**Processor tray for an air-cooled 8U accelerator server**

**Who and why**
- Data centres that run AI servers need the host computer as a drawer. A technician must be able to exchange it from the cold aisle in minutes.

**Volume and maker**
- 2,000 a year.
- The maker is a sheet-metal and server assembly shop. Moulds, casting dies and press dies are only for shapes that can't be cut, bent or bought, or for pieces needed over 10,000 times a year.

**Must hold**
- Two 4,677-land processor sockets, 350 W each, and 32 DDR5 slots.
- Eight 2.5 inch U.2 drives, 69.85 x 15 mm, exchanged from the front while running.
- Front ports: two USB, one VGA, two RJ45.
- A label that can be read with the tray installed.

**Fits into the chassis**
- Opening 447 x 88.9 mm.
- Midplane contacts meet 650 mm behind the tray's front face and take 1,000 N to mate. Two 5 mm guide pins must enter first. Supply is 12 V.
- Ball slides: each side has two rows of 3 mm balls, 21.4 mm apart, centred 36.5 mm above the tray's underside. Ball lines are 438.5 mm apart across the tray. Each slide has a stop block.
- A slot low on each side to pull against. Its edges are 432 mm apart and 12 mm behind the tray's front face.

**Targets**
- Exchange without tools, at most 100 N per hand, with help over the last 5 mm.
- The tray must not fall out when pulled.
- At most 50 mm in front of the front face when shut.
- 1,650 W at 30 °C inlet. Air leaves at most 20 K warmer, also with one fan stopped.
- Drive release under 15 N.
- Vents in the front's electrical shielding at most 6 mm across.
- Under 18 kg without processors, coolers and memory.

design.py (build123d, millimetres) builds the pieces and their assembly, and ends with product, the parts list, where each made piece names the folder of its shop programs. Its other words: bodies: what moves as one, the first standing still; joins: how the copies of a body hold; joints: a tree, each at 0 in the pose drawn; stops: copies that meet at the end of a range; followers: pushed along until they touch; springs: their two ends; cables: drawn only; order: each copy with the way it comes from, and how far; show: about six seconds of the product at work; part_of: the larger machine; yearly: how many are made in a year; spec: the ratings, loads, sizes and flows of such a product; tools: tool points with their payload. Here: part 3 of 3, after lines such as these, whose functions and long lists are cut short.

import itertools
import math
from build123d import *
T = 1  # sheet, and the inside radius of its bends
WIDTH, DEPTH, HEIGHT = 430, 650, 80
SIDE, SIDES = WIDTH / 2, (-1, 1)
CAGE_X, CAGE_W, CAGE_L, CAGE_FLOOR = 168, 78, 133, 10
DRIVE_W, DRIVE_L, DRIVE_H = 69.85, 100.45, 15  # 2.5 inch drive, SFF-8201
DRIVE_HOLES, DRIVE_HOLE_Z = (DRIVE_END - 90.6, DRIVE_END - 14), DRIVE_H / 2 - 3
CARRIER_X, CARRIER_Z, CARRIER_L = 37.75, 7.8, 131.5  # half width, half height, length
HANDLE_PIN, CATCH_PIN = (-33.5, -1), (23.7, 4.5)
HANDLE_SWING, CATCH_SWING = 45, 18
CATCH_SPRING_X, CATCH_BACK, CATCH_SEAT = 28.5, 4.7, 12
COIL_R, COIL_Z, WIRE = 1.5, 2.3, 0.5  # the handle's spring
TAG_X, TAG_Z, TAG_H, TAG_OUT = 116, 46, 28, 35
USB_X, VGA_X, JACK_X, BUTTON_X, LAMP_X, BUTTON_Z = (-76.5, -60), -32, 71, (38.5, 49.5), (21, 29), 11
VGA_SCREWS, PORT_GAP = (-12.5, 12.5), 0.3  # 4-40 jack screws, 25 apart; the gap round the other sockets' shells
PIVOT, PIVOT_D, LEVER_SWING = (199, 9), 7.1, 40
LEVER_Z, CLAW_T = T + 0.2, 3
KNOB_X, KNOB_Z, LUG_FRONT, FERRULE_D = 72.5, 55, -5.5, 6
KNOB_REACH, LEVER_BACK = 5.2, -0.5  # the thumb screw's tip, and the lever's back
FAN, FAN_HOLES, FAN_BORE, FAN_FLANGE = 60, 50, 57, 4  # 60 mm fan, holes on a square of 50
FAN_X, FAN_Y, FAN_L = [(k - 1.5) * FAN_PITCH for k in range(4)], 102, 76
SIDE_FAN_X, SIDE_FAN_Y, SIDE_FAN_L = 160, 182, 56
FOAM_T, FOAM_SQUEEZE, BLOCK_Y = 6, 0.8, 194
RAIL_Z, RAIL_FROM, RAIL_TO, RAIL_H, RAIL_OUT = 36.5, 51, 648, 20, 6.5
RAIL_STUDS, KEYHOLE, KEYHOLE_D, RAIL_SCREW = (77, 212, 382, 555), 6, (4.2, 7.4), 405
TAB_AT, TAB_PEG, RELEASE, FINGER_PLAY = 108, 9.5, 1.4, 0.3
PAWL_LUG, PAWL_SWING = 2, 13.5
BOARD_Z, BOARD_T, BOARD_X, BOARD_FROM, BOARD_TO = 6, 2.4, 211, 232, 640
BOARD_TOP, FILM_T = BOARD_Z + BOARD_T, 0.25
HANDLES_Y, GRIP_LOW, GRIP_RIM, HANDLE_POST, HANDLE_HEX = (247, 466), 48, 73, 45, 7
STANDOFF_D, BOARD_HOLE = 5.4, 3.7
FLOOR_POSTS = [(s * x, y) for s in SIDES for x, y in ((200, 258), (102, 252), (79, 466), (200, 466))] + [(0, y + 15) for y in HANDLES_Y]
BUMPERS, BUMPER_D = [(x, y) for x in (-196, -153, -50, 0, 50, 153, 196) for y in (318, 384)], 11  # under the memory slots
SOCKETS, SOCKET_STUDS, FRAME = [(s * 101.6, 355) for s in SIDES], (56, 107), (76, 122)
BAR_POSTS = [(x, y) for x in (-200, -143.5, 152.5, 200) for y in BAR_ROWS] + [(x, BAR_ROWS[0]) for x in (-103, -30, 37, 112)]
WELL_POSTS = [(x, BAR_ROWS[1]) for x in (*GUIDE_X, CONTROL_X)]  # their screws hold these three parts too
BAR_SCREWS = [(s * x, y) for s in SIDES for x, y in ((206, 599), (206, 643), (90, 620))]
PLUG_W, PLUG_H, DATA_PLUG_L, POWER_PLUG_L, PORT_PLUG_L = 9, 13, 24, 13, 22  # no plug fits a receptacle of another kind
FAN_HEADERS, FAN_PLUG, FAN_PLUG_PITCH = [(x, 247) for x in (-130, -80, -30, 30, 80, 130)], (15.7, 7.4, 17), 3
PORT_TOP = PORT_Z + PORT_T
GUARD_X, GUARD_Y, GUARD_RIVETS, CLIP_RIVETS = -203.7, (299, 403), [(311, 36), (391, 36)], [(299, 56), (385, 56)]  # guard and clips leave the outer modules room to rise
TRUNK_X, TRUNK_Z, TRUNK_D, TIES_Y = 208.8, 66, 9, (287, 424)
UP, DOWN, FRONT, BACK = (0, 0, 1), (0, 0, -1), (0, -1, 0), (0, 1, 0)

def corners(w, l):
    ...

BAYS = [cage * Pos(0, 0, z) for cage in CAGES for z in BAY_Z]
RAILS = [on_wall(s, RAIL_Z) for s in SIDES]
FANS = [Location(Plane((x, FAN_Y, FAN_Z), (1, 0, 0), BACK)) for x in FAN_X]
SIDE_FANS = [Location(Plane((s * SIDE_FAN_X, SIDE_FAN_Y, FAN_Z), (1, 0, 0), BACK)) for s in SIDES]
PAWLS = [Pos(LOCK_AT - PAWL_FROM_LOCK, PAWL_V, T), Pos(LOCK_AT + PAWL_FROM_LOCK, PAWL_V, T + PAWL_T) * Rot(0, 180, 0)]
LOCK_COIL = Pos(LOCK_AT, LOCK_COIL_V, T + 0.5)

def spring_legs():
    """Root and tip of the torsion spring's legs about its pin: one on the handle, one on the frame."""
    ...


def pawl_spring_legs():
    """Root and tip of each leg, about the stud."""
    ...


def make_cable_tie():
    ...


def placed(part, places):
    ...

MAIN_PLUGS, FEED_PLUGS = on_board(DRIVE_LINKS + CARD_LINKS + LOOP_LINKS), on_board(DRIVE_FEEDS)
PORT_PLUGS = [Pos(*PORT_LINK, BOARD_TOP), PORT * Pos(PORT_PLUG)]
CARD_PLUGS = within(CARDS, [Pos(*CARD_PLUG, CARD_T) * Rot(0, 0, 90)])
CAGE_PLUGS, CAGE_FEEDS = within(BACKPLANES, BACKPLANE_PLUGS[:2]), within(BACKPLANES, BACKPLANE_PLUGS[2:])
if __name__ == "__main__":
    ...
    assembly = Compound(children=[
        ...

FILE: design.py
        *placed(make_cable_tie(), [Location(Plane((-TRUNK_X, y - 1.25, TRUNK_Z), (1, 0, 0), BACK)) for y in TIES_Y]),  # Cable tie
    ])


# The product

STEEL, DARK, BLUE, BLACK, WHITE = "galvanised steel DX51D", "#4a4b50 paint", "#1488e6 plastic", "black plastic", "#eeede4 plastic"

MADE = {  # material, finish, names
    (STEEL, "zinc steel"): ["Pan", "Bridge", "Top strip", "Left cage", "Right cage", "Cage lid", "Fan wall", "Fan wall back", "Left fan bracket", "Right fan bracket",
                            "Fan bracket back", "Card plate", "Rail"],
    ("steel DC01", DARK): ["Front panel", "Centre plate"],
    ("mild steel S235", "blackened steel"): ["Panel brace"],
    ("mild steel S235", DARK): ["Board stiffener"],
    ("aluminium 6063-T6", "#55565c anodised"): ["Post"],
    ("aluminium A380", "#78838a paint"): ["Left lever", "Right lever"],
    ("steel C45", "zinc steel"): ["Claw", "Pawl"],
    ("stainless steel 304", "stainless steel"): ["Release strip"],
    ("stainless spring steel 301", "stainless steel"): ["Handle spring", "Pawl spring", "Keeper", "Carrier shield"],
    ("stainless steel 304", "steel"): ["Catch spring", "Pin spring"],
    ("PC-ABS V0", "#2a2a2e plastic"): ["Carrier frame"],
    ("PC-ABS V0", "#4e4f55 plastic"): ["Carrier handle", "Handle grip"],
    ("PC-ABS V0", "#9be04a plastic"): ["Carrier catch"],
    ("PC-ABS V0", BLUE): ["Release tab"],
    ("acetal (POM)", WHITE): ["Strip guide"],
    ("acrylic", "clear"): ["Light pipe"],
    ("PC V0", BLACK): ["Insulator", "Port insulator", "Label tag"],
    ("PC V0", "#a9a8ad plastic"): ["Cable guard"],
    ("aluminium 6063-T6", "aluminium"): ["Switch sink"],
    ("copper", "copper"): ["Chipset sink", "Card sink"],
    ("silicone", "grey rubber"): ["Large thermal pad", "Small thermal pad"],
    ("foam", "black rubber"): ["Air block", "Corner seal"],
    ("FR4", "#1d5a96 paint"): ["Motherboard", "Port board", "Backplane", "Retimer card"],
}


def thread(d, start, end, male=True, at=(0, 0)):
    return {"male": male, "d": d, "pitch": {2.85: 0.635, 3: 0.5, 4: 0.7}[d], "from": [*at, start], "to": [*at, end]}


def bought(what, finish, material, grams, **more):
    return {"bought": what, "finish": finish, "material": material, "grams": grams, **more}


def chassis_screw(d, length):
    return bought(f"flush chassis screw M{d} x {length}, undercut countersunk head {d + 1.8} x 0.9", "zinc steel", "steel", 0.4, threads=[thread(d, -0.9, -length)])


def named(names, entry):
    return {name: entry for name in names}


CAPTIVE, MAIN_FAN = "floating captive panel screw M4, knurled ferrule, blue cap", "counter-rotating fan 60 x 76 12 V 60 W 85 CFM 2000 Pa"
SIDE_FAN, MEMORY = "counter-rotating fan 60 x 56 12 V 45 W 75 CFM 1500 Pa", "DDR5 memory slot, 288 contacts"
LOADING, PLUG = "loading hardware for a 4677-land socket", "latched cable plug in its receptacle, 74 contacts"
pieces = {name: {"folder": name.lower().replace(" ", "_"), "material": material, "finish": finish} for (material, finish), names in MADE.items() for name in names} | {
    **named(["Bridge screw", "Panel screw", "Brace screw", "Plate screw", "Strip screw", "Cage screw", "Leg screw", "Foot screw", "Hanger screw", "Card plate screw",
             "Stiffener screw"], chassis_screw(3, 5)),
    "Drive screw": chassis_screw(3, 6),
    **named(["Pivot screw", "Stop screw"], chassis_screw(4, 8)),
    **named(["Bridge button screw", "Card plate button screw"], {"bought": "ISO7380 M3x5"}),
    "Rail screw": {"bought": "ISO7380 M3x4"},
    **named(["Board screw", "Card screw"], {"bought": "ISO7045 M3x6"}),
    **named(["Tag screw", "Port screw"], {"bought": "ISO7045 M3x4"}),
    **named(["Foot nut", "Card plate nut"], {"bought": "CLINCH M3"}),
    **named(["Tag standoff", "Card standoff"], {"bought": "STANDOFF M3x6"}),
    **{name: bought(f"self-clinching standoff M3 x {long}, barrel {STANDOFF_D}", "zinc steel", "steel", 0.7, threads=[thread(3, long, 0, False)])
       for name, long in (("Board standoff", BOARD_Z), ("Stiffener standoff", BOARD_Z - T))},
    **{name: {"bought": size} for name, size in [
        ("Claw screw", "ISO10642 M3x8"), ("Grip screw", "ISO4762 M4x10"), ("Frame nut", "ISO4035 M4"), ("Pivot", "STANDOFF M4x10"), ("Stop leg", "STANDOFF M4x10"),
        ("Cage standoff", "STANDOFF M3x8"), ("Cage leg", "STANDOFF M3x10"), ("Port standoff", "STANDOFF M3x3"),
        ("Guide screw", "ISO7045 M3x8"), ("Handle washer", "ISO7089 M4"), ("Handle nut", "ISO4035 M4")]},
    "Handle post": bought(f"male-female hexagon standoff M4 x {HANDLE_POST}", "nickel", "steel", 14, threads=[thread(4, 0, -6), thread(4, HANDLE_POST, HANDLE_POST - 10, False)]),
    "Jack screw": bought("D-sub jack screw 4-40", "nickel", "brass", 0.8, threads=[thread(2.85, 0, -5)]),
    "Board bumper": bought(f"adhesive bumper {BUMPER_D} x {BOARD_Z - T}, hard polyurethane", "black rubber", "rubber", 0.3),
    "Panel gasket": bought("conductive fabric-over-foam gasket 2 x 1.8, adhesive backed", "#8d8f92 fabric", "foam", 0.3),
    **named(["Lid rivet", "Holder rivet", "Wall rivet"], bought("semi-tubular rivet 3 x 3.5, countersunk", "zinc steel", "steel", 0.2, set=True)),
    "Keeper rivet": bought("semi-tubular rivet 3 x 3, countersunk", "zinc steel", "steel", 0.2, set=True),
    **named(["Wall stud", "Strip stud"], bought("self-clinching shoulder stud 4 x 1.1", "zinc steel", "steel", 0.4)),
    "Pawl stud": bought("self-clinching shoulder stud 4 x 2.1", "zinc steel", "steel", 0.5),
    "Hinge pin": bought("knurled pin 2 x 15", "stainless steel", "stainless steel", 0.4),
    "Ferrule": bought(CAPTIVE, "nickel", "steel", 1.4),
    "Thumb screw": bought(CAPTIVE, "nickel", "steel", 4, threads=[thread(4, 1, -KNOB_REACH)]),
    "Thumb screw cap": bought(CAPTIVE, BLUE, "PC-ABS", 0.5),
    "Backplane screw": bought("thumb screw M3 x 5, blue cap", "nickel", "steel", 2, threads=[thread(3, 0, -5)]),
    "Backplane screw cap": bought("thumb screw M3 x 5, blue cap", BLUE, "PC-ABS", 0.2),
    "Drive": bought("2.5 inch U.2 drive, 15 mm, 15 W", "#3a3634 paint", "aluminium", 150,
                    threads=[{"male": False, "d": 3, "pitch": 0.5, "from": [s * DRIVE_W / 2, y, DRIVE_HOLE_Z], "to": [s * (DRIVE_W / 2 - 4), y, DRIVE_HOLE_Z]} for s in SIDES for y in DRIVE_HOLES]),
    "Drive socket": bought("U.2 receptacle, SFF-8639", BLACK, "LCP", 4),
    "Main fan": bought(MAIN_FAN, "#4b4a4d plastic", "PBT-GF30", 210, inside=BLACK),
    "Main fan rotor": bought(MAIN_FAN, BLACK, "PBT-GF30", 45),
    "Side fan": bought(SIDE_FAN, "#6f727a plastic", "PBT-GF30", 150, inside=BLACK),
    "Side fan rotor": bought(SIDE_FAN, BLACK, "PBT-GF30", 45),
    "Fan pin": bought("rubber fan mounting pin 4.2", "black rubber", "rubber", 0.3),
    "Blue memory slot": bought(MEMORY, "#1273dd plastic", "LCP", 9),
    "Black memory slot": bought(MEMORY, BLACK, "LCP", 9),
    "Memory latch": bought(MEMORY, WHITE, "PA66", 0.5),
    "Processor socket": bought("processor socket, 4677 lands", BLACK, "LCP", 40),
    "Socket cap": bought("processor socket, 4677 lands", "#3c3c40 plastic", "PC", 10),
    "Loading frame": bought(LOADING, "blackened steel", "steel", 130),
    "Loading wire": bought(LOADING, "stainless steel", "steel", 3),
    "Back plate": bought("back plate for a 4677-land socket, insulated", "nickel", "steel", 170, threads=[thread(4, 2, 23.6, at=at) for at in corners(*SOCKET_STUDS)]),
    "Low signal connector": bought("right-angle backplane connector, 4 pairs", "#7d7e85 plastic", "LCP", 18),
    "Tall signal connector": bought("right-angle backplane connector, 6 pairs", "#7d7e85 plastic", "LCP", 24),
    "Card connector": bought("right-angle backplane connector, 3 pairs, with an end guide", "#2c2d33 plastic", "LCP", 28),
    "Power connector": bought("right-angle blade power connector, 150 A", "#35363a plastic", "LCP", 45),
    "Guide socket": bought("backplane guide socket for a 5 mm pin", "nickel", "zinc", 25),
    "Control connector": bought("right-angle signal connector, 6 contacts, one short", BLACK, "LCP", 6),
    "Cable plug": bought(PLUG, BLACK, "LCP", 5),
    "Side plug": bought("latched side-exit cable plug in its receptacle, 74 contacts", BLACK, "LCP", 5),
    "Power plug": bought("keyed power plug in its header, 6 contacts at 3 mm, 8 A", BLACK, "PA66", 3),
    "Port plug": bought("keyed cable plug in its receptacle, 50 contacts at 0.8", BLACK, "LCP", 3),
    "Pull tab": bought(PLUG, "#4a9be8 plastic", "PET", 0.1),
    "Fan plug": bought("fan plug in its header, 4 contacts at 3 mm, 8 A", BLACK, "PA66", 3),
    "Switch chip": bought("PCIe switch chip 25 W", "#5b4a3a plastic", "ceramic", 14),
    "Chipset": bought("chipset chip 11 W", BLACK, "ceramic", 4),
    "Network chip": bought("dual 10 Gb/s network chip 9 W", BLACK, "ceramic", 4),
    "Retimer chip": bought("PCIe retimer chip 10 W", BLACK, "ceramic", 4),
    "Long push pin": bought("push pin 3 x 18.6", BLACK, "PA66", 0.2, flexible=True),
    "Short push pin": bought("push pin 3 x 17.8", "#c9c9c9 plastic", "PA66", 0.2, flexible=True),
    "USB socket": bought("USB 3 type A socket", "nickel", "steel", 2, inside=BLACK),
    "USB tongue": bought("USB 3 type A socket", BLUE, "LCP", 0.3),
    "VGA socket": bought("VGA socket, 15 contacts", "nickel", "steel", 8,
                         threads=[thread(2.85, 0, 0, False) | {"from": [u, T, BUTTON_Z - PORT_TOP], "to": [u, T + 6, BUTTON_Z - PORT_TOP]} for u in VGA_SCREWS]),
    "VGA insert": bought("VGA socket, 15 contacts", "#3553c8 plastic", "PBT", 1),
    "Network jack": bought("dual RJ45 jack with magnetics", "nickel", "brass", 10, inside=BLACK),
    "Button": bought("right-angle push button switch", "#5b6472 plastic", "PA66", 0.6),
    "Status lamp": bought("right-angle LED lamp, green", "green plastic", "PA66", 0.3),
    "Grommet strip": bought("grommet strip for 1 mm sheet, adhesive lined", BLACK, "PA66", 0.4),
    "Cable clip": bought("cable clip 12, for a rivet", BLACK, "PA66", 0.6),
    "Cable tie": bought("push-mount cable tie 2.5 x 100", WHITE, "PA66", 0.3, flexible=True),
}
for name in ("Pawl spring", "Handle spring", "Keeper", "Carrier shield"):
    pieces[name]["flexible"] = True

SIDE_NAMES = ("left", "right")


def lot(name, count, k=0):
    """The k-th lot of count copies."""
    return [f"{name}-{k * count + i + 1}" for i in range(count)]


def joined(how, copies, to):
    return [[copy, to, how] for copy in copies]


def put(copies, way=UP, travel=90):
    return {"put": copies, "from": list(way), "travel": travel}


def group(name, steps, way=UP, travel=90):
    return [{"group": name, "steps": steps}, put([f"@{name}"], way, travel)]


def both_ways(copies, first, travel=12):
    """The first half of the copies comes from one side, the rest from the other."""
    half = len(copies) // 2
    return [put(copies[:half], first, travel), put(copies[half:], [-v for v in first], travel)]


def point(at, *local):
    return list((at * Pos(*local)).position)


def hinge(name, on, at, axis, swing, **more):
    return {"name": name, "type": "hinge", "on": on, "moves": name, "at": at, "axis": list(axis), **({"range": swing} if swing else {}), **more}


def cable(d, finish, points, start, end):
    """Through points, from the way of start to the way of end."""
    ways = [start, *[Vector(b) - Vector(a) for a, b in zip(points, points[2:])], end]
    return {"d": d, "finish": finish, "through": [["tray", list(p), list(Vector(way).normalized())] for p, way in zip(points, ways)]}


def harness(d, start, points, end, finish="#55565a fabric"):
    """From the top of one plug to the top of another."""
    first, last = (Plane(at).z_dir for at in (start, end))
    return cable(d, finish, [point(start, 0, 0, PLUG_H), *points, point(end, 0, 0, PLUG_H)], first, -last)


def drive_harness(d, start, length, points, end, finish="#55565a fabric"):
    """Leaves a backplane's plug sideways, and turns in a quarter circle to the wall and its notch in the air block."""
    x, y, z = point(start, 0, 0, 8)
    s, r = math.copysign(1, x), TRUNK_X - CAGE_X - length / 2
    turn = [(x + s * (length / 2 + r * math.sin(a)), y + r * (1 - math.cos(a)), z) for a in (k * math.pi / 6 for k in range(4))]
    return cable(d, finish, [*turn, (s * TRUNK_X, BLOCK_Y + FOAM_T, z), *points, point(end, 0, 0, PLUG_H)], (s, 0, 0), DOWN)


LEFT = (-1, 0, 0)
UNSCREWED, EJECTED = 6.5 * 360, 4.5
WATTS = 1650  # with processors and memory fitted, and the fans at full speed
CHIPS = [*lot("Switch chip", 4), "Chipset-1", "Network chip-1", *lot("Retimer chip", 2)]
PADS, SINKS = lot("Large thermal pad", 4) + lot("Small thermal pad", 4), [*lot("Switch sink", 4), "Chipset sink-1", *lot("Card sink", 3)]
PUSH_PINS = lot("Long push pin", 10) + lot("Short push pin", 6)
CHIP_BOARDS = ["Motherboard-1"] * 5 + ["Port board-1", *lot("Retimer card", 2)]
MAIN_PARTS = [*lot("Blue memory slot", 16), *lot("Black memory slot", 16), *lot("Processor socket", 2), *lot("Cable plug", len(MAIN_PLUGS)), *lot("Power plug", 2), "Port plug-1",
              *lot("Fan plug", 6), *CHIPS[:5]]
REAR_PARTS = [*lot("Low signal connector", 7), *lot("Tall signal connector", 7), *lot("Power connector", 2), *lot("Guide socket", 2), "Control connector-1"]
PORT_PARTS = [*lot("USB socket", 2), "VGA socket-1", "Network jack-1", *lot("Button", 2), *lot("Status lamp", 2), "Port plug-2", CHIPS[5]]
STUCK = ["Insulator-1", "Port insulator-1", "Panel gasket-1", *lot("Board bumper", len(BUMPERS))]
FLOOR_STANDOFFS, BAR_STANDOFFS = lot("Board standoff", len(FLOOR_POSTS)) + lot("Port standoff", 5), lot("Stiffener standoff", len(BAR_POSTS + WELL_POSTS))
FAN_COPIES = lot("Main fan", 4) + lot("Side fan", 2)
ROTORS = lot("Main fan rotor", 4) + lot("Side fan rotor", 2)


def cooling(chips, way=UP):
    """Steps that fit the sinks of these chips."""
    pins = [2 * k + i for k in chips for i in (0, 1)]
    return [put(copies, way, 45) for copies in ([PADS[k] for k in chips], [SINKS[k] for k in chips], [f"Pin spring-{k + 1}" for k in pins], [PUSH_PINS[k] for k in pins])]


def fan_steps(fans, front, back, rivets):
    pins = [lot("Fan pin", 6, k) for k in fans]
    return [put([front]), put([back], BACK, 20), *both_ways(rivets, LEFT), *[put([FAN_COPIES[k], ROTORS[k]]) for k in fans],
            put([p for six in pins for p in six[:4]], FRONT, 20), put([p for six in pins for p in six[4:]], BACK, 20)]


# Claw screws, foot screws and handle nuts go on with thread locker; the grip screws go in dry and have a nylon patch
bodies, joints, stops, followers, springs = {"tray": []}, [], [], [], []
joins = (joined("press", FLOOR_STANDOFFS + lot("Wall stud", 8), "Pan-1") + joined("press", BAR_STANDOFFS, "Board stiffener-1") + joined("glue", lot("Corner seal", 2), "Fan wall back-1")
         + joined("press", ["Tag standoff-1", *lot("Foot nut", 2, 3)], "Front panel-1") + joined("press", lot("Foot nut", 2), "Fan wall-1")
         + joined("press", lot("Foot nut", 2, 2), "Fan wall back-1") + [["Grommet strip-1", "Fan wall-1", "glue"]]
         + joined("solder", MAIN_PARTS + REAR_PARTS, "Motherboard-1") + joined("solder", PORT_PARTS, "Port board-1") + joined("glue", STUCK, "Pan-1") + joined("snap", lot("Cable tie", 2), "Pan-1")
         + [[pad_copy, sink, "glue"] for pad_copy, sink in zip(PADS, SINKS)] + [[pin, CHIP_BOARDS[k // 2], "snap"] for k, pin in enumerate(PUSH_PINS)])
order = [put(["Pan-1"]), put(FLOOR_STANDOFFS, DOWN, 10), *both_ways(lot("Wall stud", 8), LEFT), put(STUCK),
         *group("stiffener", [put(["Board stiffener-1"]), put(BAR_STANDOFFS, DOWN, 10)]), put(lot("Stiffener screw", len(BAR_SCREWS)), DOWN, 10),
         *group("motherboard", [put(["Motherboard-1"]), put(MAIN_PARTS + REAR_PARTS, UP, 30), put(lot("Memory latch", 64) + lot("Socket cap", 2) + lot("Pull tab", len(MAIN_PLUGS)), UP, 30),
                                put(lot("Back plate", 2), DOWN, 30), put(lot("Loading frame", 2), UP, 30), put(lot("Loading wire", 4) + lot("Frame nut", 8), UP, 30), *cooling(range(5)),
                                put(lot("Handle post", 2)), put(lot("Handle washer", 2), DOWN, 10), put(lot("Handle nut", 2), DOWN, 10), put(lot("Handle grip", 2)), put(lot("Grip screw", 2))]),
         put(lot("Board screw", len(FLOOR_POSTS + BAR_POSTS)) + lot("Guide screw", len(WELL_POSTS))),
         *group("port board", [put(["Port board-1"]), put(PORT_PARTS, UP, 20), put([*lot("USB tongue", 2), "VGA insert-1"], FRONT, 20), *cooling([5])]), put(lot("Port screw", 5)),
         *group("panel", [put(["Front panel-1"]), put(lot("Foot nut", 2, 3), UP, 5), put(["Panel brace-1"], BACK, 30), *both_ways(lot("Brace screw", 4), LEFT), put(["Centre plate-1"], FRONT, 10),
                          put(lot("Plate screw", 2), FRONT, 10), put(["Label tag-1"], FRONT, 70), put(["Tag standoff-1"], (1, 0, 0), 10), put(["Tag screw-1"], LEFT, 10)], FRONT, 40),
         put(lot("Foot screw", 2, 3), DOWN, 10), put(lot("Jack screw", 2), FRONT, 10)]

for i, (s, side) in enumerate(zip(SIDES, SIDE_NAMES)):
    out, inward, n = (s, 0, 0), (-s, 0, 0), i + 1
    lever, cage, bracket = (f"{side.title()} {name}-1" for name in ("lever", "cage", "fan bracket"))
    standoffs, card_plug, cage_plugs = lot("Cage standoff", 6, i), f"Cable plug-{len(MAIN_PLUGS) + n}", [*lot("Side plug", 2, i), f"Power plug-{n + 2}"]
    card_parts, pawls = [CHIPS[6 + i], card_plug, f"Card connector-{n}"], lot("Pawl", 2, i)
    plate_nuts = [f"Card plate nut-{k + 2 * i}" for k in (1, 2, 5, 6)]
    bodies |= {f"{side} lever": [lever, f"Claw-{n}", *lot("Claw screw", 2, i), f"Ferrule-{n}"], f"{side} thumb screw": [f"Thumb screw-{n}", f"Thumb screw cap-{n}"],
               f"{side} release": [f"Release strip-{n}", f"Release tab-{n}"], f"{side} front pawl": pawls[:1], f"{side} rear pawl": pawls[1:]}
    joints += [hinge(f"{side} lever", "tray", [s * PIVOT[0], PIVOT[1], LEVER_Z], (0, 0, s), [0, LEVER_SWING], after={f"{side} thumb screw": UNSCREWED}, holds_by="hand"),
               # captive in the lever; it comes out of its thread only, and that is in the panel's brace
               hinge(f"{side} thumb screw", f"{side} lever", [s * KNOB_X, 0, KNOB_Z], FRONT, [0, UNSCREWED], type="screw", pitch=0.7, comes_out=True),
               {"name": f"{side} release", "type": "slide", "on": "tray", "moves": f"{side} release", "at": point(RAILS[i], TAB_AT, 0, T), "axis": list(FRONT), "range": [-RELEASE, RELEASE],
                "holds_by": "hand"},  # let go, the pawls push it back
               hinge(f"{side} front pawl", "tray", point(RAILS[i] * PAWLS[0], 0, 0), inward, [0, PAWL_SWING]),
               hinge(f"{side} rear pawl", "tray", point(RAILS[i] * PAWLS[1], 0, 0), out, [0, PAWL_SWING])]
    stops += [{"joint": f"{side} lever", "at": 0, "between": [f"Ferrule-{n}", "Front panel-1"]}, {"joint": f"{side} lever", "at": LEVER_SWING, "between": [f"Claw-{n}", f"Stop leg-{n}"]},
              *[{"joint": f"{side} {end} pawl", "at": 0, "between": [pawl, f"Rail-{n}"]} for end, pawl in zip(("front", "rear"), pawls)],
              *[{"joint": f"{side} release", "at": end, "between": [f"Release strip-{n}", f"Strip stud-{n}"]} for end in (-RELEASE, RELEASE)]]
    followers += [{"joint": f"{side} {end} pawl", "between": [pawl, f"Release strip-{n}"], "toward": -1} for end, pawl in zip(("front", "rear"), pawls)]
    tips = [point(RAILS[i] * LOCK_COIL, *tip) for _, tip in pawl_spring_legs()]  # not hooked: they slide on the pawls' edges
    springs.append({"copy": f"Pawl spring-{n}", "from": [f"{side} front pawl", tips[0]], "to": [f"{side} rear pawl", tips[1]]})
    joins += (joined("press", [*standoffs, *lot("Cage leg", 2, i), f"Pivot-{n}", f"Stop leg-{n}"], cage) + joined("press", plate_nuts + lot("Card standoff", 4, i), f"Card plate-{n}")
              + joined("press", [f"Strip stud-{n}", *lot("Pawl stud", 3, i)], f"Rail-{n}") + joined("stake", lot("Strip guide", 2, i), f"Rail-{n}")
              + [[f"Ferrule-{n}", lever, "press"], [f"Thumb screw cap-{n}", f"Thumb screw-{n}", "press"], [f"Release tab-{n}", f"Release strip-{n}", "stake"], [f"Foot nut-{n + 2}", bracket, "press"],
                 [f"Air block-{n}", bracket, "glue"]]
              + [[cap, shank, "press"] for cap, shank in zip(lot("Backplane screw cap", 2, i), lot("Backplane screw", 2, i))]
              + joined("solder", lot("Drive socket", 4, i) + cage_plugs, f"Backplane-{n}") + joined("solder", card_parts, f"Retimer card-{n}"))
    left_wall = 4 - 2 * i  # standoffs in the cage's left wall
    order += [*group(f"{side} cage", [
        put([cage]), put(standoffs[:left_wall], (1, 0, 0), 12), put(standoffs[left_wall:], LEFT, 12), put([*lot("Cage leg", 2, i), f"Pivot-{n}", f"Stop leg-{n}"], UP, 15),
        put([f"Cage lid-{n}"], UP, 20), *both_ways(lot("Lid rivet", 4, i), (1, 0, 0)), *both_ways(lot("Post", 2, i), LEFT),
        {"group": f"{side} backplane", "steps": [put([f"Backplane-{n}"]), put(lot("Drive socket", 4, i), FRONT, 20), put(cage_plugs, BACK, 20)]},
        {"put": [f"@{side} backplane"], "path": [[0, 0, 1.05], [0, 30, 0]]}, put(lot("Backplane screw", 2, i), BACK, 12), put(lot("Backplane screw cap", 2, i), BACK, 12),
        *group(f"{side} lever", [put([lever]), put([f"Claw-{n}"], UP, 10), put(lot("Claw screw", 2, i), DOWN, 12),
                                 put([f"Ferrule-{n}", f"Thumb screw-{n}", f"Thumb screw cap-{n}"], FRONT, 15)], DOWN, 75)], FRONT, 170),
        put(lot("Cage screw", 4, i), out, 10), put([*lot("Leg screw", 2, i), f"Pivot screw-{n}", f"Stop screw-{n}"], DOWN, 12),
        {"put": lot("Panel screw", 2, i), "path": [[-14 * s, 0, 0], [0, 0, 60]]},
        {"group": f"{side} card", "steps": [put([f"Card plate-{n}"]), put(plate_nuts, inward, 10), put(lot("Card standoff", 4, i), out, 10),
                                            *group(f"{side} retimer", [put([f"Retimer card-{n}"]), put(card_parts, inward, 20), *cooling([6 + i], inward)], inward, 20),
                                            put(lot("Card screw", 4, i), inward, 30)]},
        {"put": [f"@{side} card"], "path": [[-3 * s, 0, 0], [0, 0, 60]]},
        put(lot("Card plate screw", 2, i) + lot("Card plate button screw", 2, i), out, 10),
        put(["Cable guard-1"] if s < 0 else lot("Cable clip", 2)), put(lot("Wall rivet", 2, i), out, 10),
        *group(f"{side} fan", [*fan_steps([4 + i], bracket, f"Fan bracket back-{n}", lot("Holder rivet", 4, n)), put([f"Foot nut-{n + 2}"], UP, 5), put([f"Air block-{n}"], FRONT, 30)]),
        put([f"Foot screw-{n + 2}"], DOWN, 10), put([f"Hanger screw-{n}"], out, 10),
        {"group": f"{side} rail", "steps": [put([f"Rail-{n}"]), put([f"Keeper-{n}", f"Pawl spring-{n}"], out, 10), put(lot("Keeper rivet", 2, i), inward, 10), put([f"Release strip-{n}"], out, 10),
                                            put(pawls + lot("Strip guide", 2, i), out, 10), put([f"Strip stud-{n}", *lot("Pawl stud", 3, i)], out, 10), put([f"Release tab-{n}"], out, 10)]},
        {"put": [f"@{side} rail"], "path": [[0, KEYHOLE, 0], [10 * s, 0, 0]]}, put([f"Rail screw-{n}"], out, 10)]

order += [*group("fan wall", [*fan_steps(range(4), "Fan wall-1", "Fan wall back-1", lot("Holder rivet", 4)), put(lot("Foot nut", 2) + lot("Foot nut", 2, 2), UP, 5), put(["Grommet strip-1"], DOWN, 20),
                             *both_ways(lot("Corner seal", 2), LEFT)]),
          put(lot("Foot screw", 2) + lot("Foot screw", 2, 2), DOWN, 10),
          put(["Top strip-1", "Bridge-1"], UP, 20), put(lot("Strip screw", 2), UP, 10), *both_ways(lot("Bridge screw", 2), LEFT), *both_ways(lot("Bridge button screw", 4), LEFT),
          {"put": lot("Cable tie", 2), "path": [[5, 0, 0], [0, 0, 30]]}]

for k, bay in enumerate(BAYS):
    n = k + 1
    carrier, handle, catch = (f"{name} {n}" for name in ("carrier", "handle", "catch"))
    frame, grip, button_copy, fitted = f"Carrier frame-{n}", f"Carrier handle-{n}", f"Carrier catch-{n}", lot("Hinge pin", 2, k) + lot("Light pipe", 2, k)
    coil, shield, cage = bay * Pos(*HANDLE_PIN, COIL_Z), f"Carrier shield-{n}", f"{SIDE_NAMES[k // 4].title()} cage-1"
    bodies |= {carrier: [frame, *fitted, f"Handle spring-{n}", f"Catch spring-{n}", shield, f"Drive-{n}", *lot("Drive screw", 4, k)], handle: [grip], catch: [button_copy]}
    joints += [{"name": carrier, "type": "slide", "on": "tray", "moves": carrier, "at": point(bay, 0, 0), "axis": list(FRONT), "range": [0, CARRIER_L + 5], "comes_out": True,
                "after": {catch: CATCH_SWING, handle: HANDLE_SWING}},
               hinge(handle, carrier, point(bay, *HANDLE_PIN), DOWN, [0, HANDLE_SWING], after={catch: CATCH_SWING}, holds_by=[grip, button_copy]),
               hinge(catch, carrier, point(bay, *CATCH_PIN), UP, [0, CATCH_SWING])]
    stops += [{"joint": carrier, "at": 0, "between": [frame, cage]}, {"joint": handle, "at": HANDLE_SWING, "between": [grip, frame]},
              *[{"joint": catch, "at": end, "between": [button_copy, frame]} for end in (0, CATCH_SWING)]]
    springs += [{"copy": f"Handle spring-{n}", "from": [handle, point(coil, *spring_legs()[0][1])], "to": [carrier, point(coil, *spring_legs()[1][1])]},
                {"copy": f"Catch spring-{n}", "from": [catch, point(bay, CATCH_SPRING_X, CATCH_BACK)], "to": [carrier, point(bay, CATCH_SPRING_X, CATCH_SEAT)]}]
    followers.append({"joint": carrier, "between": [grip, f"Post-{2 * (k // 4) + 1}", cage], "pushed": True})  # by the handle's toe and heel
    joins += joined("press", fitted[:2], frame) + joined("glue", fitted[2:], frame)
    tucked = {"put": [grip], "turn": {"at": point(bay, 23, -1.5), "axis": list(UP), "angle": 12}, "path": [[-3, 0, 0], [0, -20, 0]]}  # tip first, under the catch
    order += [{"group": carrier, "steps": [put([frame]), put([f"Catch spring-{n}", f"Handle spring-{n}"], FRONT, 20), put([button_copy], FRONT, 20), tucked, put(fitted[:2], UP, 20),
                                           put(fitted[2:], FRONT, 140), put([shield], BACK, 130), put([f"Drive-{n}"], UP, 20), *both_ways(lot("Drive screw", 4, k), LEFT)]}]
order += [put([f"@carrier {k + 1}"], FRONT, 140) for k in range(len(BAYS))]

for k, fan in enumerate(FANS + SIDE_FANS):
    bodies[f"fan {k + 1}"] = [ROTORS[k]]
    joints.append(hinge(f"fan {k + 1}", "tray", point(fan, 0, 0), BACK, None))
bodies["tag"] = ["Label tag-1"]
joints.append({"name": "tag", "type": "slide", "on": "tray", "moves": "tag", "at": [TAG_X, 0, TAG_Z], "axis": list(FRONT), "range": [0, TAG_OUT]})
stops += [{"joint": "tag", "at": end, "between": ["Label tag-1", "Tag standoff-1"]} for end in (0, TAG_OUT)]

cables = [  # sleeved data and power cables
    drive_harness(TRUNK_D, CAGE_PLUGS[0], DATA_PLUG_L, [*[(-TRUNK_X, y, TRUNK_Z) for y in (TIES_Y[0], GUARD_Y[1], TIES_Y[1])], (-177, 458, 61), (-144, 485, 58), (-105, 515, 60), (-58, 524, 54)], MAIN_PLUGS[0]),
    drive_harness(TRUNK_D, CAGE_PLUGS[1], DATA_PLUG_L, [*[(-TRUNK_X, y, 54) for y in (*GUARD_Y, TIES_Y[1])], (-196, 470, 48), (-180, 520, 48)], MAIN_PLUGS[1]),
    drive_harness(7, CAGE_FEEDS[0], POWER_PLUG_L, [(-208.4, 300, 36), (-208.4, 400, 36), (-205, 428, 42), (-175, 444, 42)], FEED_PLUGS[0], "black fabric"),
    drive_harness(8, CAGE_PLUGS[2], DATA_PLUG_L, [*[(208.6, y, TRUNK_Z) for y, _ in CLIP_RIVETS], (206, 424, 63), (160, 450, 50), (109, 464, 44), (52, 470, 40), (3, 478, 40), (-46, 482, 44),
                                                  (-90, 493, 50), (-125, 494, 48), (-152, 496, 43)], MAIN_PLUGS[2]),
    drive_harness(TRUNK_D, CAGE_PLUGS[3], DATA_PLUG_L, [(TRUNK_X, 290, 45), (TRUNK_X, 395, 45), (205, 426, 41), (170, 440, 37), (138, 448, 35)], MAIN_PLUGS[3]),
    drive_harness(7, CAGE_FEEDS[1], POWER_PLUG_L, [(TRUNK_X, 400, 32), (206, 434, 32), (182, 456, 38), (140, 474, 37), (100, 490, 37), (72, 496, 36)], FEED_PLUGS[1], "#3f7784 fabric"),
    harness(8, PORT_PLUGS[1], [(0, 60, 32), (0, 86, 16), (0, 108, 8.5), (-30, 150, 9), (-80, 198, 9), (-125, 213, 10), (-190, 222, 11), (-207, 248, 22), (-208.5, 280, 24), (-208.5, 390, 24),
                               (-208, 432, 26), (-185, 465, 32), (-140, 474, 36), (-108, 484, 36), (-106, 520, 36)], PORT_PLUGS[0]),
    harness(10, MAIN_PLUGS[6], [(-68, 513, 41), (-38, 514, 46), (0, 519, 46), (24, 513, 39)], MAIN_PLUGS[7]),
    harness(9, MAIN_PLUGS[4], [(-148, 458, 44), (-168, 472, 52), (-172, 503, 60)], CARD_PLUGS[0]),
    harness(10, MAIN_PLUGS[5], [(110, 519, 43), (133, 523, 55), (160, 522, 57)], CARD_PLUGS[1])]
for fan, depth, (x, y) in zip(FANS + SIDE_FANS, [FAN_L] * 4 + [SIDE_FAN_L] * 2, FAN_HEADERS[1:5] + FAN_HEADERS[::5]):
    lean = -1 if fan in SIDE_FANS else 1
    for k, colour in enumerate(("black", "red", "yellow", "blue")):  # ground, 12 V, speed, pulse width
        u, contact = lean * (16 + 1.5 * k), x + FAN_PLUG_PITCH * (k - 1.5)
        route = [point(fan, u, -math.sqrt((FAN / 2 - 0.2) ** 2 - u * u), 26), point(fan, u, -28.5, depth - 16), point(fan, u, -32, depth - 2), point(fan, u, -31.5, depth + 4),
                 (contact, y, 55), (contact, y, BOARD_TOP + FAN_PLUG[2])]
        cables.append(cable(1.4, f"{colour} plastic", route, (0, 1, 0.5), DOWN))

product = {
    "name": "Processor tray of an 8U accelerator server", "yearly": 2000, "part_of": "8U accelerator server",
    "pieces": pieces, "bodies": bodies, "joins": joins, "joints": joints, "stops": stops, "followers": followers, "springs": springs, "cables": cables, "order": order,
    "show": [{"light": True, "move": {f"fan {k + 1}": 1080 for k in range(6)}, "seconds": 1.5, "steady": True},
             {"move": {"catch 6": CATCH_SWING}, "seconds": 0.3}, {"move": {"handle 6": HANDLE_SWING}, "seconds": 0.4}, {"move": {"carrier 6": 100}, "seconds": 0.8},
             {"move": {"carrier 6": EJECTED}, "seconds": 0.6}, {"move": {"handle 6": 0}, "seconds": 0.3}, {"move": {"catch 6": 0}, "seconds": 0.2},
             {"move": {f"{side} thumb screw": UNSCREWED for side in SIDE_NAMES}, "seconds": 0.8}, {"move": {f"{side} lever": LEVER_SWING for side in SIDE_NAMES}, "seconds": 1.2},
             {"move": {f"{side} release": RELEASE for side in SIDE_NAMES}, "seconds": 0.3}],
    "spec": {"size": [WIDTH + 2 * RAIL_OUT, None, HEIGHT + 2 * T], "volts": 12, "watts": WATTS,
             "loads": [{"joint": f"{side} lever", "newtons": 100} for side in SIDE_NAMES],
             "mates": [["Drive-1", "drive 2.5"], ["Carrier frame-1", "drive 2.5 bay"], ["Network jack-1", "RJ45 jack"], ["Main fan-1", "fan 60"], ["Fan wall-1", "fan 60 seat"]],
             "swap": {"pull": list(FRONT), "grip": "Right lever-1", "release": "right lever", "tools": False, "undo": lot("Thumb screw", 2)},
             "air": {"in": list(FRONT), "watts": WATTS, "rise": 18, "inlet": 30}},
}
